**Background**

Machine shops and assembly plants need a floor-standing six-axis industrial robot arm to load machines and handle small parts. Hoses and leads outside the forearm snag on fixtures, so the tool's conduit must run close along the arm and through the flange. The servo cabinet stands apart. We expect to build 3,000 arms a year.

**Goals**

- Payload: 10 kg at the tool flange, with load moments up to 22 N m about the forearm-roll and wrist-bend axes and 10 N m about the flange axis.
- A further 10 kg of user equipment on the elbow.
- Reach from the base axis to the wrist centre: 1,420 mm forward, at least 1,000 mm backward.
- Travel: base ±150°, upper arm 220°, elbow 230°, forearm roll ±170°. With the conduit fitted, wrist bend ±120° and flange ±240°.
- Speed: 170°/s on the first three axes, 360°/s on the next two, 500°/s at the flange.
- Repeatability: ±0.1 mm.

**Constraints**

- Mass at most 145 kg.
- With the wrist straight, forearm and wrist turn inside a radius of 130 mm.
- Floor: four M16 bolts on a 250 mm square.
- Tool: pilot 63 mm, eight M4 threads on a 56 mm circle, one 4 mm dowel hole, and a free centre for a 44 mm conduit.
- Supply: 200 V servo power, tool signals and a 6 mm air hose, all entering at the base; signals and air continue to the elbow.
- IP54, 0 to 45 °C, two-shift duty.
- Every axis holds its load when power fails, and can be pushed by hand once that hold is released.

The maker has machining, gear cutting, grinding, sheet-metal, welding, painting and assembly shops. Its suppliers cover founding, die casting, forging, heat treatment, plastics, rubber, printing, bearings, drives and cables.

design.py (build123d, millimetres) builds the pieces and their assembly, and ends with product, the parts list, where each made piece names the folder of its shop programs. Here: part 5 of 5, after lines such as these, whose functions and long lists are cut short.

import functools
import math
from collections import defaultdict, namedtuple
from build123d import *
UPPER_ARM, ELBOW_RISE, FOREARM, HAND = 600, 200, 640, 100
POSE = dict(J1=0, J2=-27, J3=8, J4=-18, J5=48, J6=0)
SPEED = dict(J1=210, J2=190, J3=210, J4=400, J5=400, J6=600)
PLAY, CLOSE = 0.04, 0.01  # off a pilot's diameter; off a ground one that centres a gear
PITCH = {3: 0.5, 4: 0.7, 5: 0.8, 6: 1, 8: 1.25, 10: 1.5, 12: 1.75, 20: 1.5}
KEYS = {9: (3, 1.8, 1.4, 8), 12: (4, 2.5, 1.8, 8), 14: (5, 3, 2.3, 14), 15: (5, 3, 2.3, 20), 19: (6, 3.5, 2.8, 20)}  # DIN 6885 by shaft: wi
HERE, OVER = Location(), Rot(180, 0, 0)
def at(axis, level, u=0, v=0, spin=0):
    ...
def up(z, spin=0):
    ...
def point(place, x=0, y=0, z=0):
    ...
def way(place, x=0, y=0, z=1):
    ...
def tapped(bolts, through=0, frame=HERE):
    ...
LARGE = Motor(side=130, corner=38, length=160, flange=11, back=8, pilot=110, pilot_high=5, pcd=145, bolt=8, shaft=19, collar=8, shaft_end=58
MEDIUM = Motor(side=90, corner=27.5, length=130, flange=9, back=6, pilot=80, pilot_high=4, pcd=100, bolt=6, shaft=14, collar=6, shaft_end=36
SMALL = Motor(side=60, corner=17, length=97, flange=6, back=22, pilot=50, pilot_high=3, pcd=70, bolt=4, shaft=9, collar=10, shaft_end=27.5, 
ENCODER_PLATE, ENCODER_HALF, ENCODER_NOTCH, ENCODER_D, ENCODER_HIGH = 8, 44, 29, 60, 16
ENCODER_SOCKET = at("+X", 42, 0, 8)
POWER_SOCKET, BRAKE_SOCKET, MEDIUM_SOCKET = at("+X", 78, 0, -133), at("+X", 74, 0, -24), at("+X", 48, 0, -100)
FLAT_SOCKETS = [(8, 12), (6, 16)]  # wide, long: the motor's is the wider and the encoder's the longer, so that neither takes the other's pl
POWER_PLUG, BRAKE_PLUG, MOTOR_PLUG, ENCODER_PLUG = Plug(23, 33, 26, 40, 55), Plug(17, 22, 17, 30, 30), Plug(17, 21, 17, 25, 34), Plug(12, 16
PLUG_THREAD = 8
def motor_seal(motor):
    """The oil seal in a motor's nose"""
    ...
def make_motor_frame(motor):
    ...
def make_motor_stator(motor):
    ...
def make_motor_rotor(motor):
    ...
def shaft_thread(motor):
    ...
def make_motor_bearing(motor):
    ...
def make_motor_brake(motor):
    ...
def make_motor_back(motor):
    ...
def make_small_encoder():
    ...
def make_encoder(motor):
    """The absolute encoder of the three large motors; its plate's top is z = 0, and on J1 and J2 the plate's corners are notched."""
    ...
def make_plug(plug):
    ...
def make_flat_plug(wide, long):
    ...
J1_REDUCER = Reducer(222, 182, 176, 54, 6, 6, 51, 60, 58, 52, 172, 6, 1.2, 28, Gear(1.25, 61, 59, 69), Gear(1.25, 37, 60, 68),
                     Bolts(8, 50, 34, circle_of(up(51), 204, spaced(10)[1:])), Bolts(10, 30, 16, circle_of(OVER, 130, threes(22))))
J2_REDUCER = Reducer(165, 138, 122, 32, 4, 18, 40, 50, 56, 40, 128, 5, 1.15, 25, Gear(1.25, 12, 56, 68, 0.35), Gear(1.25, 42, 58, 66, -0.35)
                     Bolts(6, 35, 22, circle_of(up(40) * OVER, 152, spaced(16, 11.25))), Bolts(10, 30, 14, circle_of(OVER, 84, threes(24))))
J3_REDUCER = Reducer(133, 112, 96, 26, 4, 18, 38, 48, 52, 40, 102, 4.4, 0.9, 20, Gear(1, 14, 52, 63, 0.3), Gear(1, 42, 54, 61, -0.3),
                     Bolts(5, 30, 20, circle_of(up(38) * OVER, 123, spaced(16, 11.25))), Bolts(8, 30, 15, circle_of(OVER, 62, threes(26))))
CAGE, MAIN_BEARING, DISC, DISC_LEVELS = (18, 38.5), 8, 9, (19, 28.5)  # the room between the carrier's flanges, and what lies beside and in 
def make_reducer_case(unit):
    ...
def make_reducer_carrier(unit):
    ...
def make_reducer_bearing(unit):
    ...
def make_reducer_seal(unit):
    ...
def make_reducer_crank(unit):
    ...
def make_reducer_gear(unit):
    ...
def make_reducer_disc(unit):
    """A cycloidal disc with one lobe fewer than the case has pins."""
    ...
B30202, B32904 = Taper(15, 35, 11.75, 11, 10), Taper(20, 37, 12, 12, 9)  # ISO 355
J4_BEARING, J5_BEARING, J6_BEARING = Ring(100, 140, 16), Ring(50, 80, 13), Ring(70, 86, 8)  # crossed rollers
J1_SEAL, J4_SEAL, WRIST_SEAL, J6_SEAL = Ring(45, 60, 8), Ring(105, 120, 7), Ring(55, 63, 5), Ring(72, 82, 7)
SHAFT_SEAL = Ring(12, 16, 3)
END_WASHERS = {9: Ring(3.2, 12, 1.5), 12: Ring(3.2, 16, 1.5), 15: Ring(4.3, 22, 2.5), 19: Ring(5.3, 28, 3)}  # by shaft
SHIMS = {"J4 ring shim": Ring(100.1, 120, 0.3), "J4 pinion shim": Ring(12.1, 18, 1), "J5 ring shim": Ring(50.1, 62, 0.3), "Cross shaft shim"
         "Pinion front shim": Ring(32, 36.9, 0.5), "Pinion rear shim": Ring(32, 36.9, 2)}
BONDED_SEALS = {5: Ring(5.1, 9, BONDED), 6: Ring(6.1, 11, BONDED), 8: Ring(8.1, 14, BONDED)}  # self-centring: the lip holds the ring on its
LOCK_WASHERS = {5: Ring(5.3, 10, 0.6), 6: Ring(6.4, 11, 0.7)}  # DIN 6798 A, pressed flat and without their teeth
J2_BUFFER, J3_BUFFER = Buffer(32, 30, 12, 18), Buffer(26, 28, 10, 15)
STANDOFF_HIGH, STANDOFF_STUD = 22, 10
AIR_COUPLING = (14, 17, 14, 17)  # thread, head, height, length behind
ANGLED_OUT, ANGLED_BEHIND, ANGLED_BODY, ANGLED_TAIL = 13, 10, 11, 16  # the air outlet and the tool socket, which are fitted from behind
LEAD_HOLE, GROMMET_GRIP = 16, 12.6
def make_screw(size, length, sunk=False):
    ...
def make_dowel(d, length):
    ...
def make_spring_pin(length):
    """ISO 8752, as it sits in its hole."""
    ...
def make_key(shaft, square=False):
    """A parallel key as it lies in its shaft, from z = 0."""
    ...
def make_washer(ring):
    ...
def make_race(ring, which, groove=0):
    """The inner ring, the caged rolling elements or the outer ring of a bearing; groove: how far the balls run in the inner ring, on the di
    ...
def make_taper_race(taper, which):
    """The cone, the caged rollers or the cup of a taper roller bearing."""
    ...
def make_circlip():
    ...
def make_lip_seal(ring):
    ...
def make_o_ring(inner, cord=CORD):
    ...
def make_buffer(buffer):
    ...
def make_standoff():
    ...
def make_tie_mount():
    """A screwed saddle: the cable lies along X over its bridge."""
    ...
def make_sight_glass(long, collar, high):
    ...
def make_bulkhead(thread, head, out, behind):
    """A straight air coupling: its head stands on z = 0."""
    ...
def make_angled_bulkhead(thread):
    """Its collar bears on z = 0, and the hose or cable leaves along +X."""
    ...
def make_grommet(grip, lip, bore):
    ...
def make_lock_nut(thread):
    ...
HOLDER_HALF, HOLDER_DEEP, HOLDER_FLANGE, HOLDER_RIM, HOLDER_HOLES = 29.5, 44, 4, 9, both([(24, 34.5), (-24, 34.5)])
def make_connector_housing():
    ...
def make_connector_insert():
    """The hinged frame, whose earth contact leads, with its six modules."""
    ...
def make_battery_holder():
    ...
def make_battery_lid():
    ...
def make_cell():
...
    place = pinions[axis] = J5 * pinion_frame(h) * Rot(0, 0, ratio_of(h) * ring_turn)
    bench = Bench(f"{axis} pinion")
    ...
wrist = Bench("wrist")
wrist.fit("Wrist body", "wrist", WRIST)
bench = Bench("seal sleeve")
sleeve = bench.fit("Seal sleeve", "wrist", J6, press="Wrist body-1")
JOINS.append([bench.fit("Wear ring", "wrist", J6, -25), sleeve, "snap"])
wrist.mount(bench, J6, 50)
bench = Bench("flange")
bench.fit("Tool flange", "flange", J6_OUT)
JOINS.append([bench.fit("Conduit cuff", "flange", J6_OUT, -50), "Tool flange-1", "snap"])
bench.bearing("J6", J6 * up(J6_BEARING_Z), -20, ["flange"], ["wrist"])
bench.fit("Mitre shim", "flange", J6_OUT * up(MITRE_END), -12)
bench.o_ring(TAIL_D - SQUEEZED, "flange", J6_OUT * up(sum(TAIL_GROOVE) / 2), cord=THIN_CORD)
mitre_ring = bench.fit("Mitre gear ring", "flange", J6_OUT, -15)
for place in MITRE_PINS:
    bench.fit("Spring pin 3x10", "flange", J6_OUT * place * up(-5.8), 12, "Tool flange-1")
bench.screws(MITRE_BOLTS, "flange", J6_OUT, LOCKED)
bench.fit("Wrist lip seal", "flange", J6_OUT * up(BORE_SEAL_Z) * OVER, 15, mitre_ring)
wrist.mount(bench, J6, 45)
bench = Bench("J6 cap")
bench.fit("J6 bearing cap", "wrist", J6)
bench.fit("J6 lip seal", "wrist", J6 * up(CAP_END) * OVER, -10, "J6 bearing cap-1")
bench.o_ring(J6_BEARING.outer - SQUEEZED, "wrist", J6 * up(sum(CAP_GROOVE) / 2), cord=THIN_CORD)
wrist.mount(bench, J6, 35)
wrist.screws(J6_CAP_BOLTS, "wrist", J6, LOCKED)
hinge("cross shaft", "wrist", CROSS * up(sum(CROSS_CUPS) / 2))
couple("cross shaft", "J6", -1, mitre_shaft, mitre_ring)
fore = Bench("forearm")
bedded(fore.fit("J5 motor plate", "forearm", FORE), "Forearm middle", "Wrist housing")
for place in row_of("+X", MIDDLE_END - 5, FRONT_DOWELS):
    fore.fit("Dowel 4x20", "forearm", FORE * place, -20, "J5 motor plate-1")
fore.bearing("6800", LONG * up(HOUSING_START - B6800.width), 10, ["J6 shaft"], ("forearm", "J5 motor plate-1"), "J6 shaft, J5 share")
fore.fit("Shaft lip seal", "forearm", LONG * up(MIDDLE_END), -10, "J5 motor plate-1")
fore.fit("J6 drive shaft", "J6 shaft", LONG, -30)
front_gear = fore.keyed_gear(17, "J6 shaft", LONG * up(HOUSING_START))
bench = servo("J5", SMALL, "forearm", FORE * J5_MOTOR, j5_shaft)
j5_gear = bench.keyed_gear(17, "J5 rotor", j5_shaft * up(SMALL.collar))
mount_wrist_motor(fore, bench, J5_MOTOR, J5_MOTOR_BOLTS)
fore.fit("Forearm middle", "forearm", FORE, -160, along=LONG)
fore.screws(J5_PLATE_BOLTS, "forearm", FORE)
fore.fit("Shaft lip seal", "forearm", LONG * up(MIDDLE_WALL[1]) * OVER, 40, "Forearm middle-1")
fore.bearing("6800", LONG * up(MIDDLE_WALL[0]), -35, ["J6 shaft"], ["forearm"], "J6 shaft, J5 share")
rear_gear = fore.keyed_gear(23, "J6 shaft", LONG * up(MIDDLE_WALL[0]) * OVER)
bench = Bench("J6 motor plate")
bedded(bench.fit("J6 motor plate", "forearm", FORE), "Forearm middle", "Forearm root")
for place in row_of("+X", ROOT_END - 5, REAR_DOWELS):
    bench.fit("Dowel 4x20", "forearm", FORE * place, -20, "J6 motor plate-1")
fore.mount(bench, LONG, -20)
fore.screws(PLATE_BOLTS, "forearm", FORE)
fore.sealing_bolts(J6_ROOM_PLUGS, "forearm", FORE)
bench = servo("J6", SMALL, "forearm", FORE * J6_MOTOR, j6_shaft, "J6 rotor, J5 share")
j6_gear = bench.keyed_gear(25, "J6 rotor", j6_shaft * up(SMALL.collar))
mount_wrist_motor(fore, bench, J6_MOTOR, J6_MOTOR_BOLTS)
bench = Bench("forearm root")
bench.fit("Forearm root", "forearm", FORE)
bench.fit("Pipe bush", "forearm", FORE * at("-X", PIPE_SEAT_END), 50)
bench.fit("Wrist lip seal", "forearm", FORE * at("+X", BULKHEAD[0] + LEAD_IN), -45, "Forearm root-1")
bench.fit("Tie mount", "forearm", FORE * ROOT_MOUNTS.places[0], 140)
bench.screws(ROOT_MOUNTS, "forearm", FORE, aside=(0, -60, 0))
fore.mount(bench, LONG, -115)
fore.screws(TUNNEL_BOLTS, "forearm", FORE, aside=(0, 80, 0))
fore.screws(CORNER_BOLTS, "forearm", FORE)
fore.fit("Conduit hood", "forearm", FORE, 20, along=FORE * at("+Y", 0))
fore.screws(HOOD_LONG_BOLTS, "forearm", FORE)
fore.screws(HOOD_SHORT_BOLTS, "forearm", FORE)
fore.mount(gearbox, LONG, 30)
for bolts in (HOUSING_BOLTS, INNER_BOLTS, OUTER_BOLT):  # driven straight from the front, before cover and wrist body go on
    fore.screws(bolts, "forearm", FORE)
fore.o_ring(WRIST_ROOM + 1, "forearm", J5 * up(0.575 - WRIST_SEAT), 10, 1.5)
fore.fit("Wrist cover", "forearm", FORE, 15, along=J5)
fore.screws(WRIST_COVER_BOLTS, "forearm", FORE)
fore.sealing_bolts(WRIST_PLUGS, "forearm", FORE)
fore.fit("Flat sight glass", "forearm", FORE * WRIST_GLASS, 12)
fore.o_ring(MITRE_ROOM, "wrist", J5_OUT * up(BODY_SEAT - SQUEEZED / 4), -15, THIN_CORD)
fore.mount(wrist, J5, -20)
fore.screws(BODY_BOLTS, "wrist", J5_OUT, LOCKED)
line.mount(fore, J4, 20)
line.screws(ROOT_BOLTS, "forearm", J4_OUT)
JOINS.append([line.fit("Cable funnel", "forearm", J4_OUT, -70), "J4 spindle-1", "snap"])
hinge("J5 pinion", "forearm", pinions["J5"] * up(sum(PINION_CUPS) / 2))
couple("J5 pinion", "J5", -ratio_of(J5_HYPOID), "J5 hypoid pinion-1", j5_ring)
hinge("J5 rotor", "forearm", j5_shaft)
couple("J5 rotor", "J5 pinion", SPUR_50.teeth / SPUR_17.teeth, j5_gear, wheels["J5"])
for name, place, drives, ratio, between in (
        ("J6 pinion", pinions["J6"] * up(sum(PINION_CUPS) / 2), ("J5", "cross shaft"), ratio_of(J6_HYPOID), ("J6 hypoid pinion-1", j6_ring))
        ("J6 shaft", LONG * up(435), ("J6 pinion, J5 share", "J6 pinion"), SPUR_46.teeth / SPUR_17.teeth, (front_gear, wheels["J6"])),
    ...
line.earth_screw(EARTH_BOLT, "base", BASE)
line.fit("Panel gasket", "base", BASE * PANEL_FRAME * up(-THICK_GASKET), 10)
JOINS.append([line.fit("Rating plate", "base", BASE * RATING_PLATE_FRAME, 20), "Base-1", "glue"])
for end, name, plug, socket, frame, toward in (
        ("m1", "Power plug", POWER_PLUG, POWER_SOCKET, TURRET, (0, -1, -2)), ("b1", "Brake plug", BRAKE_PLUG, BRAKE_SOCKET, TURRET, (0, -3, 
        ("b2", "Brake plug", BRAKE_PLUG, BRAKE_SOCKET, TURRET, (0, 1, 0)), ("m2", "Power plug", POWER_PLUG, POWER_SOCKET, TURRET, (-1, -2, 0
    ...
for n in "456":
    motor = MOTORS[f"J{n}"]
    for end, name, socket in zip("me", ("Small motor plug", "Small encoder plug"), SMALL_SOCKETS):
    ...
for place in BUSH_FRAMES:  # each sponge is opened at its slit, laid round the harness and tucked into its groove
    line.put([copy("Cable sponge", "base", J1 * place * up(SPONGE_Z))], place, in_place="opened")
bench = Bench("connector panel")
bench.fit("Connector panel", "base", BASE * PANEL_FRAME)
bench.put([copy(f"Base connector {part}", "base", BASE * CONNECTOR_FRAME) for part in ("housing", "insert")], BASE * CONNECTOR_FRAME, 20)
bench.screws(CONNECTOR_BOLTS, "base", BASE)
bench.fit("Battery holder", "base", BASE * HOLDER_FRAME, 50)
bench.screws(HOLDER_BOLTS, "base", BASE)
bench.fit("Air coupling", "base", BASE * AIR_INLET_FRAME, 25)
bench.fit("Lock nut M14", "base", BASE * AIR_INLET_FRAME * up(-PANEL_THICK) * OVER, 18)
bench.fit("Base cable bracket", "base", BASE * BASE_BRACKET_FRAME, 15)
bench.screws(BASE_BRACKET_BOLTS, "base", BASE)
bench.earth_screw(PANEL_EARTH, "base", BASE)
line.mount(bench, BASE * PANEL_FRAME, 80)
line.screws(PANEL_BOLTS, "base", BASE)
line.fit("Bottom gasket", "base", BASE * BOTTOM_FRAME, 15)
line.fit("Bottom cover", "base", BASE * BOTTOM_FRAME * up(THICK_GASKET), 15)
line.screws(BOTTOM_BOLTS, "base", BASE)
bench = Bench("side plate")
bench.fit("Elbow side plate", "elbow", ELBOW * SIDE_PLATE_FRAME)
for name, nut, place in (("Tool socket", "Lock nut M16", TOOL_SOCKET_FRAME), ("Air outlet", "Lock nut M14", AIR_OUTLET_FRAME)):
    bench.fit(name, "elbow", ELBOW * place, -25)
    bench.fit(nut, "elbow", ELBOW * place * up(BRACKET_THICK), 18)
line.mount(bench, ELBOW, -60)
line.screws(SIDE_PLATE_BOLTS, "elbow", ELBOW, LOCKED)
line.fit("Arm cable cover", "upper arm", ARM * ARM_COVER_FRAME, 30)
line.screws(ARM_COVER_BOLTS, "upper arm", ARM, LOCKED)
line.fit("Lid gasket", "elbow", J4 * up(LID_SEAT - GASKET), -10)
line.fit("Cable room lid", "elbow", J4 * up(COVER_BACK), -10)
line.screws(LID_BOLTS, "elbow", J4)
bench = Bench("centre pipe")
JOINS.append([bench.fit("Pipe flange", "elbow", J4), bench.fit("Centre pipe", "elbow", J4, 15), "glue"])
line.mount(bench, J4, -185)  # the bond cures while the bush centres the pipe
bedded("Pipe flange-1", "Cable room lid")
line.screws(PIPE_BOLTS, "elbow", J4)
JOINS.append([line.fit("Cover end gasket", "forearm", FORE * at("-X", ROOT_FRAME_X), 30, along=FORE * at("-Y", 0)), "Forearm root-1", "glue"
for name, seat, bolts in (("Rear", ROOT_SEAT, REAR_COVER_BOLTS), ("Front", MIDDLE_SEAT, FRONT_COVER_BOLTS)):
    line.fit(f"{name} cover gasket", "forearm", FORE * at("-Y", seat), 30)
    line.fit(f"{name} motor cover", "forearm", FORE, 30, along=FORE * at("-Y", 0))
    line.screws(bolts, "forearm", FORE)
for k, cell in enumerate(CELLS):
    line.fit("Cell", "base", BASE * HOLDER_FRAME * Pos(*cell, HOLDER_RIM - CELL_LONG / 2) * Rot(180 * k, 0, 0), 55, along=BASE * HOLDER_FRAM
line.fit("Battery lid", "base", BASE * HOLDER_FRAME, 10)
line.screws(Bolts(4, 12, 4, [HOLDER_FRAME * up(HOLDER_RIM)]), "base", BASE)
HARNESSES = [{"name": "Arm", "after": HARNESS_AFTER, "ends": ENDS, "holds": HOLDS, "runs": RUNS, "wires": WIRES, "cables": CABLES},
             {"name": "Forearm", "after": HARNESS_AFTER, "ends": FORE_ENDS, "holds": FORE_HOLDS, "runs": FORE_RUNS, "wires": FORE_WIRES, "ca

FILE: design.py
# ================================================================ pieces
YELLOW, BLACK, RED = "#f2d50f paint", "#1d1d1f paint", "#c8231c plastic"
A356, AL6061, GEAR_STEEL, C45, DC01, S235 = "aluminium A356", "aluminium 6061-T6", "case-hardening steel 16MnCr5", "steel C45", "steel DC01", "mild steel S235"
for material, finish, names in (
        ("cast iron", BLACK, ["Base"]),
        ("cast iron", YELLOW, ["Turret"]),
        (A356, YELLOW, ["Upper arm", "Elbow housing", "Forearm root", "Forearm middle", "Wrist housing", "Wrist body", "Rear motor cover", "Front motor cover", "Conduit hood", "Wrist cover"]),
        (AL6061, YELLOW, ["J4 motor plate", "J5 motor plate", "J6 motor plate", "J4 rear cover", "J5 bearing cap"]),
        (AL6061, "black anodised aluminium", ["Pipe flange", "Centre pipe"]),
        (GEAR_STEEL, "steel", ["Centre gear", "J1 pinion", "J2 input gear", "J3 input gear", *(f"Spur gear {teeth}" for teeth in SPURS), "Mitre gear shaft", "Mitre gear ring",
                               *(f"{axis} hypoid {part}" for axis in ("J4", "J5", "J6") for part in ("ring", "pinion"))]),
        (C45, "blackened steel", ["Cable tube", "J4 spindle", "J4 clamp ring", "Cone spacer", "Key collar", "J4 output ring", "J5 hub", "Tool flange", "J6 bearing cap"]),
        ("hardened shaft steel", "blackened steel", ["J6 drive shaft"]),
        ("bearing steel 100Cr6", "blackened steel", ["Seal sleeve"]),
        ("stainless spring steel 301", "steel", ["Mitre shim", "J5 hub shim"]),
        (DC01, YELLOW, ["Arm cable cover", "Cable room lid", "Lead entry plate"]),
        (DC01, BLACK, ["Bottom cover"]),
        ("wear steel 450 HB", "blackened steel", ["J3 washer ring"]),
        (S235, YELLOW, ["Cable guide", "Elbow side plate"]),
        (S235, BLACK, ["Connector panel"]),
        (S235, "zinc steel", ["Base cable bracket", "Shoulder tie plate", "Arm tie plate", "Elbow cable bracket", "Motor screw sleeve"]),
        ("aluminium 5052-H32", "aluminium", ["Rating plate"]),
        ("PTFE", "white plastic", ["Wear ring"]),
        ("acetal (POM)", "white plastic", ["Cable funnel", "Tube bush", "Pipe bush"]),
        ("acetal (POM)", "black plastic", ["Conduit cuff"]),
        ("rubber NBR", "black rubber", ["Rear cover gasket", "Front cover gasket", "Lid gasket", "Panel gasket", "Bottom gasket"]),
        ("foam", "black rubber", ["Cover end gasket", "Cable sponge"]),  # with closed cells
        ("PC-ABS", RED, ["Encoder cap"])):
    PIECES.update({name: {"folder": name.lower().replace(" ", "_"), "material": material, "finish": finish} for name in names})


def fit(place, d, deep, size="H7", position=0.05):
    """A round fit, by a point on its axis so deep under its mouth."""
    return {"at": point(place, z=-deep), "d": d, "size": size, "position": position}


TOLERANCES = {
    "Base": {"features": [fit(J1_FRAME, J1_REDUCER.carrier, -1)]},
    "Turret": {"features": [fit(at("-Z", TURRET_SEAT), J1_REDUCER.spigot, 5), fit(J2_FRAME, J2_REDUCER.carrier, -1), *(fit(motor * OVER, LARGE.pilot, 4) for motor in (J1_MOTOR, J2_MOTOR))]},
    "Upper arm": {"features": [fit(at("+Y", J2_HUB_Y), J2_REDUCER.spigot, 5, position=0.1), fit(at("+Y", J3_HUB_Y, 0, UPPER_ARM), J3_REDUCER.spigot, 5, position=0.1)]},
    "Elbow housing": {"features": [fit(J4_FRAME * up(ELBOW_BACK) * OVER, GEAR_ROOM, 24, "H9"), fit(J4_FRAME * up(J4_BEARING_X) * OVER, J4_BEARING.outer, 8)]},
    "J4 rear cover": {"features": [fit(up(CABLE_ROOM_END), COVER_SPIGOT, 0, "h9")]},
    "J4 output ring": {"features": [fit(up(ROOT_FACE), ROOT_PILOT, -1)]},
    "Forearm root": {"features": [fit(at("-X", ROOT_FACE), ROOT_PILOT - PLAY, 2, "h8")]},
    "Wrist housing": {"features": [fit(J5_AXIS * up(J5_INNER_END), J5_BEARING.outer, 4), *(fit(at("-X", SPUR_ROOM_END, *centre), B32904.outer, 12) for centre in (J5_PINION_AT, J6_PINION_AT))]},
    "Wrist body": {"features": [fit(J6_FRAME * up(BARREL_END), J6_BEARING.outer, 9), fit(J5_FRAME * up(BODY_SEAT), MITRE_ROOM, 3), fit(J6_FRAME * up(BARREL_WALL), SLEEVE_D, 3)]},
}


def bought(name, what, grams, material="steel", finish=None, threads=()):
    PIECES[name] = {"bought": what, "grams": grams, "material": material, "finish": finish or material, **({"threads": list(threads)} if threads else {})}


def steel_grams(ring):
    return round(0.00617 * (ring.outer ** 2 - ring.bore ** 2) * ring.width, 1)


def seal_grams(ring):
    return round(0.0014 * (ring.outer ** 2 - ring.bore ** 2) * ring.width, 1)


def thread(place, d, z0, z1, male=True, pitch=None):
    return {"male": male, "d": d, "pitch": pitch or PITCH[d], "from": point(place, z=z0), "to": point(place, z=z1)}


def taps(cuts):
    return [thread(cut.at, cut.d, 0, -cut.depth, False) for cut in cuts]


def socket_thread(place, plug, male=True):
    return thread(place, plug.thread, 0, PLUG_THREAD, male, 1)


for motor, what, grams, sockets in (  # grams: frame, stator, rotor, brake, end cover, encoder, one bearing
        (LARGE, "AC servo motor 200 V 2 kW 8 N m 5000 rpm, with 8 N m brake, absolute encoder and FKM shaft seal for an oil bath, IP67", (2500, 3700, 2200, 1200, 200, 200, 80), [(POWER_SOCKET, POWER_PLUG), (BRAKE_SOCKET, BRAKE_PLUG)]),
        (MEDIUM, "AC servo motor 200 V 750 W 2.4 N m 5000 rpm, with 3 N m brake, absolute encoder and FKM shaft seal for an oil bath, IP67", (900, 1350, 800, 480, 80, 200, 35), [(MEDIUM_SOCKET, MOTOR_PLUG)]),
        (SMALL, "AC servo motor 200 V 350 W 0.65 N m 6000 rpm, with 0.65 N m brake, absolute encoder and FKM shaft seal for an oil bath, IP67", (330, 450, 270, 190, 30, 50, 12), [])):
    name = MOTOR_NAMES[motor]
    bought(f"{name} frame", what, grams[0], "aluminium", BLACK, [socket_thread(*s) for s in sockets])
    bought(f"{name} stator", what, grams[1], finish="copper")
    bought(f"{name} rotor", what, grams[2], threads=taps([shaft_thread(motor)]))
    bought(f"{name} brake", what, grams[3], finish="zinc steel")
    bought(f"{name} end cover", what, grams[4], "aluminium", "#c8231c paint")
    bought(f"{name} encoder", what, grams[5], "aluminium", "#c8231c paint", [] if motor == SMALL else [socket_thread(ENCODER_SOCKET, ENCODER_PLUG), *taps(tapped(CAP_BOLTS, ENCODER_PLATE))])
    bought(f"{name} bearing", what, grams[6])
    bought(f"{name} oil seal", what, seal_grams(motor_seal(motor)), "rubber FKM", "#5a2d24 rubber")
for axis, unit, what, grams in (  # grams: case, carrier, one disc, crank, crank gear, main bearing, seal
        ("J1", J1_REDUCER, "hollow cycloidal reducer of the RV-50C size, ratio 32.54, 490 N m, with main bearings for 1764 N m", (5400, 5400, 1150, 130, 105, 370, 20)),
        ("J2", J2_REDUCER, "cycloidal reducer of the RV-N kind in the robot maker's size 165, ratio 141, 475 N m, with main bearings for 1660 N m", (1850, 2380, 600, 115, 130, 255, 13)),
        ("J3", J3_REDUCER, "cycloidal reducer of the RV-25N size, ratio 121, 245 N m, with main bearings for 784 N m", (1100, 1250, 350, 85, 70, 160, 10))):
    name = f"{axis} reducer"
    bought(f"{name} case", what, grams[0], finish="blackened steel", threads=taps(tapped(unit.case_bolts)) if axis == "J1" else [])
    bought(f"{name} carrier", what, grams[1], threads=taps(tapped(unit.carrier_bolts, CAGE[0] - 0.5) + (tapped(TUBE_BOLTS) if axis == "J1" else [])))
    for part, mass in zip(("disc", "crank", "crank gear", "main bearing"), grams[2:]):
        bought(f"{name} {part}", what, mass)
    bought(f"{name} lip seal", what, grams[6], "rubber FKM", "#5a2d24 rubber")
for size, ring in RINGS.items():
    kind = {"J": "crossed roller bearing", "3": f"taper roller bearing {size}", "6": f"ball bearing {size}", "7": f"angular contact ball bearing {size}"}[size[0]]
    for part, share in zip(BEARING_PARTS[size], (0.32, 0.38, 0.3) if BEARING_PARTS[size][2:] else (0.25, 0.75)):
        bought(f"{size} bearing {part}", "{} {}x{}x{}".format(kind, *ring), round(0.0048 * (ring.outer ** 2 - ring.bore ** 2) * ring.width * share, 1), "bearing steel 100Cr6", "steel")
for axis, ring in (("J1", J1_SEAL), ("J4", J4_SEAL), ("Wrist", WRIST_SEAL), ("J6", J6_SEAL), ("Shaft", SHAFT_SEAL)):
    bought(f"{axis} lip seal", "radial shaft seal {}x{}x{}".format(*ring), seal_grams(ring), "rubber NBR", "black rubber")
for shaft, (width, _, _, length) in KEYS.items():
    bought(f"Key for {shaft} shaft", f"parallel key DIN 6885 {'B' if shaft == CROSS_SHAFT else 'A'} {width}x{width}x{length}", round(0.0075 * width * width * length, 1))
for size in ("4x12", "4x20", "8x20"):
    PIECES[f"Dowel {size}"] = {"bought": f"ISO2338 {size}"}
bought("Spring pin 3x10", "slotted spring pin ISO 8752 3x10", 0.3, "spring steel", "blackened steel")
for name, plug, what, grams in (("Power plug", POWER_PLUG, "M23 angled plug, 4 pins, 630 V 28 A", 140), ("Brake plug", BRAKE_PLUG, "M17 angled plug, 6 pins, 630 V 14 A", 55),
                                ("Motor plug", MOTOR_PLUG, "M17 angled power plug, 6 pins, 630 V 14 A", 55), ("Encoder plug", ENCODER_PLUG, "M12 angled plug, 8 pins, screened", 25)):
    bought(name, what, grams, "zinc", "#2b2c30 paint", [socket_thread(HERE, plug, False)])
bought("Small motor plug", "flat angled servo plug with gasket and latch, IP67, 6 pins, 400 V 9 A, for the 8 x 12 socket", 8, "PA66", "black plastic")
bought("Small encoder plug", "flat angled encoder plug with gasket and latch, IP67, 8 pins, screened, for the 6 x 16 socket", 8, "PA66", "black plastic")

for axis, buffer in (("J2", J2_BUFFER), ("J3", J3_BUFFER)):
    bought(f"{axis} stop buffer", f"steel stop pin with rubber sleeve {buffer.d}x{buffer.high}, M{buffer.stud}", 3 * buffer.d, finish="black rubber", threads=[thread(HERE, buffer.stud, 0, -buffer.length)])
for d in (14, 16):
    bought(f"Lock nut M{d}", f"lock nut M{d}x1", 4, "brass", "nickel", [thread(HERE, d, 0, 3, False, 1)])
bought("Air coupling", "bulkhead push-in coupling for 6 mm hose, M14x1", 22, "brass", "nickel", [thread(HERE, 14, 0, -AIR_COUPLING[3], pitch=1)])
bought("Air outlet", "bulkhead push-in elbow for 6 mm hose, M14x1", 24, "brass", "nickel", [thread(HERE, 14, 0, ANGLED_OUT, pitch=1)])
bought("Tool socket", "round panel socket with angled lead, 8 pins, M16x1", 30, "zinc", "#2b2c30 paint", [thread(HERE, 16, 0, ANGLED_OUT, pitch=1)])
bought("Sight glass", "oil sight glass M20x1.5", 18, "aluminium", threads=[thread(HERE, 20, 0, -8)])
bought("Flat sight glass", "flat oil sight glass M20x1.5", 9, "aluminium", threads=[thread(HERE, 20, 0, -5)])
bought("Standoff", "hexagon standoff M5x22, male and female", 9, finish="zinc steel", threads=[thread(HERE, 5, 0, -STANDOFF_STUD), thread(HERE, 5, STANDOFF_HIGH, STANDOFF_HIGH - 10, False)])
bought("Grommet", "sleeve grommet for a 16 hole in a 12 wall", 1, "rubber NBR", "black rubber")
bought("Plate grommet", "grommet for a 16 hole in 2 mm sheet", 1, "rubber NBR", "black rubber")
bought("Tie mount", "screwed cable tie mount", 1, "PA6", "black plastic")
for size, ring in LOCK_WASHERS.items():
    bought(f"Serrated lock washer M{size}", f"serrated lock washer DIN 6798 A {ring.bore}", 0.3, finish="zinc steel")
for shaft, ring in END_WASHERS.items():
    bought(f"End washer for {shaft} shaft", "shaft end washer {}x{}x{}".format(*ring), steel_grams(ring))
for name, ring in SHIMS.items():
    bought(name, f"ground shim ring {round(ring.bore)}x{round(ring.outer)}x{ring.width}, from a set in steps of 0.01", steel_grams(ring))
for size, ring in BONDED_SEALS.items():
    bought(f"Bonded seal M{size}", f"self-centring bonded seal washer M{size}, steel with an NBR lip", steel_grams(ring), finish="zinc steel")
bought("Circlip", "internal circlip DIN 472 37x1.5", 4, "spring steel", "blackened steel")
PIECES["Circlip"]["flexible"] = True
for part, grams, material, finish in (("housing", 260, "aluminium", "#8d9094 paint"), ("insert", 130, "PC", "#b9b9b2 plastic")):
    bought(f"Base connector {part}", "modular heavy-duty connector, size 24 B, IP65 bulkhead housing with flange gasket and two levers, frame with leading earth; modules: two 830 V 40 A, two 400 V 16 A, one 250 V 10 A, one for 36 signals", grams, material, finish)
bought("Battery holder", "gasketed panel battery holder for four C cells in series, with spring contacts and a 0.5 A resettable fuse", 70, "ABS", "black plastic", [thread(HERE, 4, HOLDER_RIM, HOLDER_RIM - 10, False)])
bought("Battery lid", "lid of the battery holder, with its gasket and bridging contacts", 18, "ABS", "black plastic")
bought("Cell", "alkaline cell LR14 1.5 V, encoder backup", 66)


def placed(name, piece):
    return [place * piece for place in PLACES[name]]


if __name__ == "__main__":
    assembly = Compound(children=[
        *placed("Base", make_base()),  # Base
        *placed("Cable tube", make_cable_tube()),  # Cable tube
        *placed("Tube bush", make_tube_bush()),  # Tube bush
        *placed("Cable sponge", make_cable_sponge()),  # Cable sponge
        *placed("Centre gear", make_centre_gear()),  # Centre gear
        *placed("Turret", make_turret()),  # Turret
        *placed("Encoder cap", make_encoder_cap()),  # Encoder cap
        *placed("J1 pinion", make_j1_pinion()),  # J1 pinion
        *placed("Cable guide", make_cable_guide()),  # Cable guide
        *placed("Shoulder tie plate", make_shoulder_tie_plate()),  # Shoulder tie plate
        *placed("Upper arm", make_upper_arm()),  # Upper arm
        *placed("Arm tie plate", make_arm_tie_plate()),  # Arm tie plate
        *placed("J2 input gear", make_j2_input_gear()),  # J2 input gear
        *placed("Elbow housing", make_elbow_housing()),  # Elbow housing
        *placed("J4 clamp ring", make_j4_clamp_ring()),  # J4 clamp ring
        *placed("J4 spindle", make_j4_spindle()),  # J4 spindle
        *placed("J4 hypoid ring", make_j4_hypoid_ring()),  # J4 hypoid ring
        *placed("J4 output ring", make_j4_output_ring()),  # J4 output ring
        *placed("J4 hypoid pinion", make_j4_hypoid_pinion()),  # J4 hypoid pinion
        *placed("Spur gear 66", make_spur_gear_66()),  # Spur gear 66
        *placed("J4 motor plate", make_j4_motor_plate()),  # J4 motor plate
        *placed("Spur gear 24", make_spur_gear_24()),  # Spur gear 24
        *placed("J4 rear cover", make_j4_rear_cover()),  # J4 rear cover
        *placed("Lead entry plate", make_lead_entry_plate()),  # Lead entry plate
        *placed("Elbow cable bracket", make_elbow_cable_bracket()),  # Elbow cable bracket
        *placed("J3 washer ring", make_j3_washer_ring()),  # J3 washer ring
        *placed("J3 input gear", make_j3_input_gear()),  # J3 input gear
        *placed("Wrist housing", make_wrist_housing()),  # Wrist housing
        *placed("J5 bearing cap", make_j5_bearing_cap()),  # J5 bearing cap
        *placed("Mitre gear shaft", make_mitre_gear_shaft()),  # Mitre gear shaft
        *placed("Cone spacer", make_cone_spacer()),  # Cone spacer
        *placed("J5 hub", make_j5_hub()),  # J5 hub
        *placed("J5 hub shim", make_j5_hub_shim()),  # J5 hub shim
        *placed("J5 hypoid ring", make_j5_hypoid_ring()),  # J5 hypoid ring
        *placed("J6 hypoid ring", make_j6_hypoid_ring()),  # J6 hypoid ring
        *placed("J5 hypoid pinion", make_j5_hypoid_pinion()),  # J5 hypoid pinion
        *placed("Spur gear 50", make_spur_gear_50()),  # Spur gear 50
        *placed("J6 hypoid pinion", make_j6_hypoid_pinion()),  # J6 hypoid pinion
        *placed("Spur gear 46", make_spur_gear_46()),  # Spur gear 46
        *placed("Wrist body", make_wrist_body()),  # Wrist body
        *placed("Seal sleeve", make_seal_sleeve()),  # Seal sleeve
        *placed("Wear ring", make_wear_ring()),  # Wear ring
        *placed("Tool flange", make_tool_flange()),  # Tool flange
        *placed("Conduit cuff", make_conduit_cuff()),  # Conduit cuff
        *placed("Mitre shim", make_mitre_shim()),  # Mitre shim
        *placed("Mitre gear ring", make_mitre_gear_ring()),  # Mitre gear ring
        *placed("J6 bearing cap", make_j6_bearing_cap()),  # J6 bearing cap
        *placed("J5 motor plate", make_j5_motor_plate()),  # J5 motor plate
        *placed("J6 drive shaft", make_j6_drive_shaft()),  # J6 drive shaft
        *placed("Spur gear 17", make_spur_gear_17()),  # Spur gear 17
        *placed("Key collar", make_key_collar()),  # Key collar
        *placed("Motor screw sleeve", make_motor_screw_sleeve()),  # Motor screw sleeve
        *placed("Forearm middle", make_forearm_middle()),  # Forearm middle
        *placed("Spur gear 23", make_spur_gear_23()),  # Spur gear 23
        *placed("J6 motor plate", make_j6_motor_plate()),  # J6 motor plate
        *placed("Spur gear 25", make_spur_gear_25()),  # Spur gear 25
        *placed("Forearm root", make_forearm_root()),  # Forearm root
        *placed("Pipe bush", make_pipe_bush()),  # Pipe bush
        *placed("Conduit hood", make_conduit_hood()),  # Conduit hood
        *placed("Wrist cover", make_wrist_cover()),  # Wrist cover
        *placed("Cable funnel", make_cable_funnel()),  # Cable funnel
        *placed("Rating plate", make_rating_plate()),  # Rating plate
        *placed("Connector panel", make_connector_panel()),  # Connector panel
        *placed("Panel gasket", make_panel_gasket()),  # Panel gasket
        *placed("Bottom gasket", make_bottom_gasket()),  # Bottom gasket
        *placed("Bottom cover", make_bottom_cover()),  # Bottom cover
        *placed("Base cable bracket", make_base_cable_bracket()),  # Base cable bracket
        *placed("Elbow side plate", make_elbow_side_plate()),  # Elbow side plate
        *placed("Arm cable cover", make_arm_cable_cover()),  # Arm cable cover
        *placed("Lid gasket", make_lid_gasket()),  # Lid gasket
        *placed("Cable room lid", make_cable_room_lid()),  # Cable room lid
        *placed("Pipe flange", make_pipe_flange()),  # Pipe flange
        *placed("Centre pipe", make_centre_pipe()),  # Centre pipe
        *placed("Cover end gasket", make_cover_end_gasket()),  # Cover end gasket
        *placed("Rear cover gasket", make_rear_cover_gasket()),  # Rear cover gasket
        *placed("Rear motor cover", make_rear_motor_cover()),  # Rear motor cover
        *placed("Front cover gasket", make_front_cover_gasket()),  # Front cover gasket
        *placed("Front motor cover", make_front_motor_cover()),  # Front motor cover
        *placed("J1 reducer case", make_reducer_case(J1_REDUCER)),  # J1 reducer case
        *placed("J1 reducer carrier", make_reducer_carrier(J1_REDUCER)),  # J1 reducer carrier
        *placed("J1 reducer lip seal", make_reducer_seal(J1_REDUCER)),  # J1 reducer lip seal
        *placed("J1 reducer main bearing", make_reducer_bearing(J1_REDUCER)),  # J1 reducer main bearing
        *placed("J1 reducer crank", make_reducer_crank(J1_REDUCER)),  # J1 reducer crank
        *placed("J1 reducer crank gear", make_reducer_gear(J1_REDUCER)),  # J1 reducer crank gear
        *placed("J1 reducer disc", make_reducer_disc(J1_REDUCER)),  # J1 reducer disc
        *placed("6811 bearing inner ring", make_race(RINGS["6811"], "inner", 1.8)),  # 6811 bearing inner ring
        *placed("6811 bearing outer ring", make_race(RINGS["6811"], "outer with cage", 1.8)),  # 6811 bearing outer ring
        *placed("J1 lip seal", make_lip_seal(J1_SEAL)),  # J1 lip seal
        *placed("Bonded seal M8", make_washer(BONDED_SEALS[8])),  # Bonded seal M8
        *placed("Large motor frame", make_motor_frame(LARGE)),  # Large motor frame
        *placed("Large motor stator", make_motor_stator(LARGE)),  # Large motor stator
        *placed("Large motor brake", make_motor_brake(LARGE)),  # Large motor brake
        *placed("Large motor end cover", make_motor_back(LARGE)),  # Large motor end cover
        *placed("Large motor rotor", make_motor_rotor(LARGE)),  # Large motor rotor
        *placed("Large motor encoder", make_encoder(LARGE)),  # Large motor encoder
        *placed("Large motor bearing", make_motor_bearing(LARGE)),  # Large motor bearing
        *placed("Large motor oil seal", make_lip_seal(motor_seal(LARGE))),  # Large motor oil seal
        *placed("Key for 19 shaft", make_key(19)),  # Key for 19 shaft
        *placed("End washer for 19 shaft", make_washer(END_WASHERS[19])),  # End washer for 19 shaft
        *placed("J2 stop buffer", make_buffer(J2_BUFFER)),  # J2 stop buffer
        *placed("Tie mount", make_tie_mount()),  # Tie mount
        *placed("J2 reducer case", make_reducer_case(J2_REDUCER)),  # J2 reducer case
        *placed("J2 reducer carrier", make_reducer_carrier(J2_REDUCER)),  # J2 reducer carrier
        *placed("J2 reducer lip seal", make_reducer_seal(J2_REDUCER)),  # J2 reducer lip seal
        *placed("J2 reducer main bearing", make_reducer_bearing(J2_REDUCER)),  # J2 reducer main bearing
        *placed("J2 reducer crank", make_reducer_crank(J2_REDUCER)),  # J2 reducer crank
        *placed("J2 reducer crank gear", make_reducer_gear(J2_REDUCER)),  # J2 reducer crank gear
        *placed("J2 reducer disc", make_reducer_disc(J2_REDUCER)),  # J2 reducer disc
        *placed("J3 reducer case", make_reducer_case(J3_REDUCER)),  # J3 reducer case
        *placed("J3 reducer carrier", make_reducer_carrier(J3_REDUCER)),  # J3 reducer carrier
        *placed("J3 reducer lip seal", make_reducer_seal(J3_REDUCER)),  # J3 reducer lip seal
        *placed("J3 reducer main bearing", make_reducer_bearing(J3_REDUCER)),  # J3 reducer main bearing
        *placed("J3 reducer crank", make_reducer_crank(J3_REDUCER)),  # J3 reducer crank
        *placed("J3 reducer crank gear", make_reducer_gear(J3_REDUCER)),  # J3 reducer crank gear
        *placed("J3 reducer disc", make_reducer_disc(J3_REDUCER)),  # J3 reducer disc
        *placed("Serrated lock washer M5", make_washer(LOCK_WASHERS[5])),  # Serrated lock washer M5
        *placed("Standoff", make_standoff()),  # Standoff
        *placed("J4 bearing inner ring", make_race(RINGS["J4"], "inner")),  # J4 bearing inner ring
        *placed("J4 bearing outer ring", make_race(RINGS["J4"], "outer with cage")),  # J4 bearing outer ring
        *placed("J4 ring shim", make_washer(SHIMS["J4 ring shim"])),  # J4 ring shim
        *placed("J4 lip seal", make_lip_seal(J4_SEAL)),  # J4 lip seal
        *placed("32904 bearing cone", make_taper_race(RINGS["32904"], "cone")),  # 32904 bearing cone
        *placed("32904 bearing cup", make_taper_race(RINGS["32904"], "cup")),  # 32904 bearing cup
        *placed("32904 bearing rollers", make_taper_race(RINGS["32904"], "rollers")),  # 32904 bearing rollers
        *placed("Key for 12 shaft", make_key(12)),  # Key for 12 shaft
        *placed("J4 pinion shim", make_washer(SHIMS["J4 pinion shim"])),  # J4 pinion shim
        *placed("7001 bearing inner ring", make_race(RINGS["7001"], "inner")),  # 7001 bearing inner ring
        *placed("7001 bearing outer ring", make_race(RINGS["7001"], "outer with cage")),  # 7001 bearing outer ring
        *placed("Small motor frame", make_motor_frame(SMALL)),  # Small motor frame
        *placed("Small motor stator", make_motor_stator(SMALL)),  # Small motor stator
        *placed("Small motor brake", make_motor_brake(SMALL)),  # Small motor brake
        *placed("Small motor end cover", make_motor_back(SMALL)),  # Small motor end cover
        *placed("Small motor rotor", make_motor_rotor(SMALL)),  # Small motor rotor
        *placed("Small motor encoder", make_small_encoder()),  # Small motor encoder
        *placed("Small motor bearing", make_motor_bearing(SMALL)),  # Small motor bearing
        *placed("Small motor oil seal", make_lip_seal(motor_seal(SMALL))),  # Small motor oil seal
        *placed("Key for 9 shaft", make_key(9)),  # Key for 9 shaft
        *placed("End washer for 9 shaft", make_washer(END_WASHERS[9])),  # End washer for 9 shaft
        *placed("Grommet", make_grommet(GROMMET_GRIP, 1, 13.5)),  # Grommet
        *placed("Plate grommet", make_grommet(ENTRY_THICK, 2.5, 11)),  # Plate grommet
        *placed("Sight glass", make_sight_glass(8, 28, 7)),  # Sight glass
        *placed("J3 stop buffer", make_buffer(J3_BUFFER)),  # J3 stop buffer
        *placed("Medium motor frame", make_motor_frame(MEDIUM)),  # Medium motor frame
        *placed("Medium motor stator", make_motor_stator(MEDIUM)),  # Medium motor stator
        *placed("Medium motor brake", make_motor_brake(MEDIUM)),  # Medium motor brake
        *placed("Medium motor end cover", make_motor_back(MEDIUM)),  # Medium motor end cover
        *placed("Medium motor rotor", make_motor_rotor(MEDIUM)),  # Medium motor rotor
        *placed("Medium motor encoder", make_encoder(MEDIUM)),  # Medium motor encoder
        *placed("Medium motor bearing", make_motor_bearing(MEDIUM)),  # Medium motor bearing
        *placed("Medium motor oil seal", make_lip_seal(motor_seal(MEDIUM))),  # Medium motor oil seal
        *placed("Key for 14 shaft", make_key(14)),  # Key for 14 shaft
        *placed("J5 bearing inner ring", make_race(RINGS["J5"], "inner")),  # J5 bearing inner ring
        *placed("J5 bearing outer ring", make_race(RINGS["J5"], "outer with cage")),  # J5 bearing outer ring
        *placed("Wrist lip seal", make_lip_seal(WRIST_SEAL)),  # Wrist lip seal
        *placed("Cross shaft shim", make_washer(SHIMS["Cross shaft shim"])),  # Cross shaft shim
        *placed("30202 bearing cone", make_taper_race(RINGS["30202"], "cone")),  # 30202 bearing cone
        *placed("30202 bearing cup", make_taper_race(RINGS["30202"], "cup")),  # 30202 bearing cup
        *placed("30202 bearing rollers", make_taper_race(RINGS["30202"], "rollers")),  # 30202 bearing rollers
        *placed("J5 ring shim", make_washer(SHIMS["J5 ring shim"])),  # J5 ring shim
        *placed("Key for 15 shaft", make_key(15, True)),  # Key for 15 shaft
        *placed("End washer for 15 shaft", make_washer(END_WASHERS[15])),  # End washer for 15 shaft
        *placed("Pinion front shim", make_washer(SHIMS["Pinion front shim"])),  # Pinion front shim
        *placed("Pinion rear shim", make_washer(SHIMS["Pinion rear shim"])),  # Pinion rear shim
        *placed("Circlip", make_circlip()),  # Circlip
        *placed("End washer for 12 shaft", make_washer(END_WASHERS[12])),  # End washer for 12 shaft

        *placed("J6 bearing inner ring", make_race(RINGS["J6"], "inner")),  # J6 bearing inner ring
        *placed("J6 bearing outer ring", make_race(RINGS["J6"], "outer with cage")),  # J6 bearing outer ring
        *placed("J6 lip seal", make_lip_seal(J6_SEAL)),  # J6 lip seal
        *placed("6800 bearing inner ring", make_race(RINGS["6800"], "inner")),  # 6800 bearing inner ring
        *placed("6800 bearing outer ring", make_race(RINGS["6800"], "outer")),  # 6800 bearing outer ring
        *placed("6800 bearing balls", make_race(RINGS["6800"], "cage")),  # 6800 bearing balls
        *placed("Shaft lip seal", make_lip_seal(SHAFT_SEAL)),  # Shaft lip seal
        *placed("Bonded seal M5", make_washer(BONDED_SEALS[5])),  # Bonded seal M5
        *placed("Bonded seal M6", make_washer(BONDED_SEALS[6])),  # Bonded seal M6
        *placed("Flat sight glass", make_sight_glass(5, 24, 4)),  # Flat sight glass
        *placed("Serrated lock washer M6", make_washer(LOCK_WASHERS[6])),  # Serrated lock washer M6
        *placed("Power plug", make_plug(POWER_PLUG)),  # Power plug
        *placed("Brake plug", make_plug(BRAKE_PLUG)),  # Brake plug
        *placed("Encoder plug", make_plug(ENCODER_PLUG)),  # Encoder plug
        *placed("Motor plug", make_plug(MOTOR_PLUG)),  # Motor plug
        *placed("Small motor plug", make_flat_plug(*FLAT_SOCKETS[0])),  # Small motor plug
        *placed("Small encoder plug", make_flat_plug(*FLAT_SOCKETS[1])),  # Small encoder plug
        *placed("Base connector housing", make_connector_housing()),  # Base connector housing
        *placed("Base connector insert", make_connector_insert()),  # Base connector insert
        *placed("Battery holder", make_battery_holder()),  # Battery holder
        *placed("Air coupling", make_bulkhead(*AIR_COUPLING)),  # Air coupling
        *placed("Lock nut M14", make_lock_nut(14)),  # Lock nut M14
        *placed("Tool socket", make_angled_bulkhead(16)),  # Tool socket
        *placed("Lock nut M16", make_lock_nut(16)),  # Lock nut M16
        *placed("Air outlet", make_angled_bulkhead(14)),  # Air outlet
        *placed("Cell", make_cell()),  # Cell
        *placed("Battery lid", make_battery_lid()),  # Battery lid
        *placed("Cap screw M3x8", make_screw(3, 8)),  # Cap screw M3x8
        *placed("Cap screw M3x10", make_screw(3, 10)),  # Cap screw M3x10
        *placed("Cap screw M4x8", make_screw(4, 8)),  # Cap screw M4x8
        *placed("Cap screw M4x10", make_screw(4, 10)),  # Cap screw M4x10
        *placed("Cap screw M4x12", make_screw(4, 12)),  # Cap screw M4x12
        *placed("Cap screw M4x25", make_screw(4, 25)),  # Cap screw M4x25
        *placed("Cap screw M4x40", make_screw(4, 40)),  # Cap screw M4x40
        *placed("Cap screw M4x90", make_screw(4, 90)),  # Cap screw M4x90
        *placed("Cap screw M5x12", make_screw(5, 12)),  # Cap screw M5x12
        *placed("Cap screw M5x16", make_screw(5, 16)),  # Cap screw M5x16
        *placed("Cap screw M5x30", make_screw(5, 30)),  # Cap screw M5x30
        *placed("Cap screw M5x40", make_screw(5, 40)),  # Cap screw M5x40
        *placed("Cap screw M5x50", make_screw(5, 50)),  # Cap screw M5x50
        *placed("Cap screw M5x80", make_screw(5, 80)),  # Cap screw M5x80
        *placed("Cap screw M6x20", make_screw(6, 20)),  # Cap screw M6x20
        *placed("Cap screw M6x35", make_screw(6, 35)),  # Cap screw M6x35
        *placed("Cap screw M8x25", make_screw(8, 25)),  # Cap screw M8x25
        *placed("Cap screw M8x50", make_screw(8, 50)),  # Cap screw M8x50
        *placed("Cap screw M10x30", make_screw(10, 30)),  # Cap screw M10x30
        *placed("Cap screw with thread lock M3x10", make_screw(3, 10)),  # Cap screw with thread lock M3x10
        *placed("Cap screw with thread lock M3x12", make_screw(3, 12)),  # Cap screw with thread lock M3x12
        *placed("Cap screw with thread lock M4x10", make_screw(4, 10)),  # Cap screw with thread lock M4x10
        *placed("Cap screw with thread lock M4x12", make_screw(4, 12)),  # Cap screw with thread lock M4x12
        *placed("Cap screw with thread lock M4x14", make_screw(4, 14)),  # Cap screw with thread lock M4x14
        *placed("Cap screw with thread lock M4x65", make_screw(4, 65)),  # Cap screw with thread lock M4x65
        *placed("Cap screw with thread lock M5x10", make_screw(5, 10)),  # Cap screw with thread lock M5x10
        *placed("Cap screw with thread lock M5x20", make_screw(5, 20)),  # Cap screw with thread lock M5x20
        *placed("Cap screw with thread lock M5x50", make_screw(5, 50)),  # Cap screw with thread lock M5x50
        *placed("Cap screw with thread lock M6x12", make_screw(6, 12)),  # Cap screw with thread lock M6x12
        *placed("Cap screw with thread lock M8x30", make_screw(8, 30)),  # Cap screw with thread lock M8x30
        *placed("Countersunk screw M3x6", make_screw(3, 6, True)),  # Countersunk screw M3x6
        *placed("Countersunk screw M3x10", make_screw(3, 10, True)),  # Countersunk screw M3x10
        *placed("Countersunk screw with thread lock M4x16", make_screw(4, 16, True)),  # Countersunk screw with thread lock M4x16
        *placed("Spring pin 3x10", make_spring_pin(10)),  # Spring pin 3x10
        *placed("Dowel 4x12", make_dowel(4, 12)),  # Dowel 4x12
        *placed("Dowel 4x20", make_dowel(4, 20)),  # Dowel 4x20
        *placed("Dowel 8x20", make_dowel(8, 20)),  # Dowel 8x20
        *placed("Earth screw M5x8", make_screw(5, 8)),  # Earth screw M5x8
        *placed("Earth screw M6x10", make_screw(6, 10)),  # Earth screw M6x10
        *placed("O-ring 51x2", make_o_ring(51, 2)),  # O-ring 51x2
        *placed("O-ring 53x1.5", make_o_ring(53, 1.5)),  # O-ring 53x1.5
        *placed("O-ring 62.5x1", make_o_ring(62.5, 1)),  # O-ring 62.5x1
        *placed("O-ring 80x1", make_o_ring(80, 1)),  # O-ring 80x1
        *placed("O-ring 80x2", make_o_ring(80, 2)),  # O-ring 80x2
        *placed("O-ring 81x1", make_o_ring(81, 1)),  # O-ring 81x1
        *placed("O-ring 83x2", make_o_ring(83, 2)),  # O-ring 83x2
        *placed("O-ring 84.5x1", make_o_ring(84.5, 1)),  # O-ring 84.5x1
        *placed("O-ring 88x1.5", make_o_ring(88, 1.5)),  # O-ring 88x1.5
        *placed("O-ring 95x2", make_o_ring(95, 2)),  # O-ring 95x2
        *placed("O-ring 109x2", make_o_ring(109, 2)),  # O-ring 109x2
        *placed("O-ring 110x2", make_o_ring(110, 2)),  # O-ring 110x2
        *placed("O-ring 135x2", make_o_ring(135, 2)),  # O-ring 135x2
        *placed("O-ring 155x2", make_o_ring(155, 2)),  # O-ring 155x2
        *placed("O-ring 163x2", make_o_ring(163, 2)),  # O-ring 163x2
        *placed("O-ring 179x2", make_o_ring(179, 2)),  # O-ring 179x2
        *placed("Sealing bolt M5x8", make_screw(5, 8)),  # Sealing bolt M5x8
        *placed("Sealing bolt M6x8", make_screw(6, 8)),  # Sealing bolt M6x8
        *placed("Sealing bolt M8x10", make_screw(8, 10)),  # Sealing bolt M8x10
        *placed("Sealing bolt M8x50", make_screw(8, 50)),  # Sealing bolt M8x50
    ])
    product = {
        "name": "six-axis industrial robot arm with hollow wrist, 10 kg, 1420 mm",
        "yearly": 3000,
        "pieces": PIECES,
        "bodies": dict(BODIES),
        "joins": JOINS,
        "tolerances": TOLERANCES,
        "joints": JOINTS,
        "couples": COUPLES,
        # J1 and J2 are held to their reducers' ratings, J3 to its reducer's peak; the rest is motor torque x ratio x efficiency (J4 0.76, J5 0.72, J6 0.64).
        "drives": [{"joint": axis, "by": [MOTORS[axis]["stator"], MOTORS[axis]["rotor"]], "rated": rated, "peak": peak, "speed": SPEED[axis], "brake": True, **({"with": "J5"} if axis == "J6" else {})}
                   for axis, rated, peak in (("J1", 490, 1225), ("J2", 475, 1190), ("J3", 215, 612), ("J4", 36, 105), ("J5", 30, 88), ("J6", 17, 48))],
        "tools": [{"on": "Tool flange-1", "at": point(FLANGE, HAND), "payload_kg": 10}],
        "harnesses": HARNESSES,
        # The tool conduit, from the centre pipe into the hollow flange. While it is fitted, the controller holds J5 to 140 each way.
        # The cuff holds its front end. Its tail slides in the whole length of the centre pipe, and stays 40 deep in it at full bend; it is listed on forearm and wrist
        "cables": [{"d": CONDUIT_D, "finish": "black rubber", "through": [*(["forearm", point(FORE, x), way(FORE, 1, 0, 0)] for x in CENTRE_PIPE), ["forearm", point(FORE, HOOD_END + 20, 4), way(FORE, 1, 0, 0)],
                                                                   ["wrist", point(WRIST, BARREL_BACK + 5), way(WRIST, 1, 0, 0)], ["wrist", point(WRIST, CUFF_BARB), way(WRIST, 1, 0, 0)]]}],
        "order": line.steps,
        "show": [
            {"move": {"J1": -55, "J2": 50, "J3": -5, "J4": 35, "J5": 10, "J6": -90}, "seconds": 1.3},
            {"move": {"J1": -20, "J2": 68, "J3": -25, "J4": 80, "J5": 25, "J6": 90}, "seconds": 1.2},
            {"move": {"J1": 45, "J2": 55, "J3": -8, "J4": -20, "J5": 30, "J6": 280}, "seconds": 1.4},
            {"move": {"J1": 30, "J2": 20, "J3": -45, "J4": 110, "J5": -110, "J6": 100}, "seconds": 1.2},
            {"move": dict.fromkeys(POSE, 0), "seconds": 1.2}],
        "spec": {"grams": 130000, "ip": 54, "celsius": [0, 45]},  # unsealed contacts lie only in the base and the elbow's cable room, which are shut all round
        "stands": False,
        "mounted": ["Base-1"],
    }
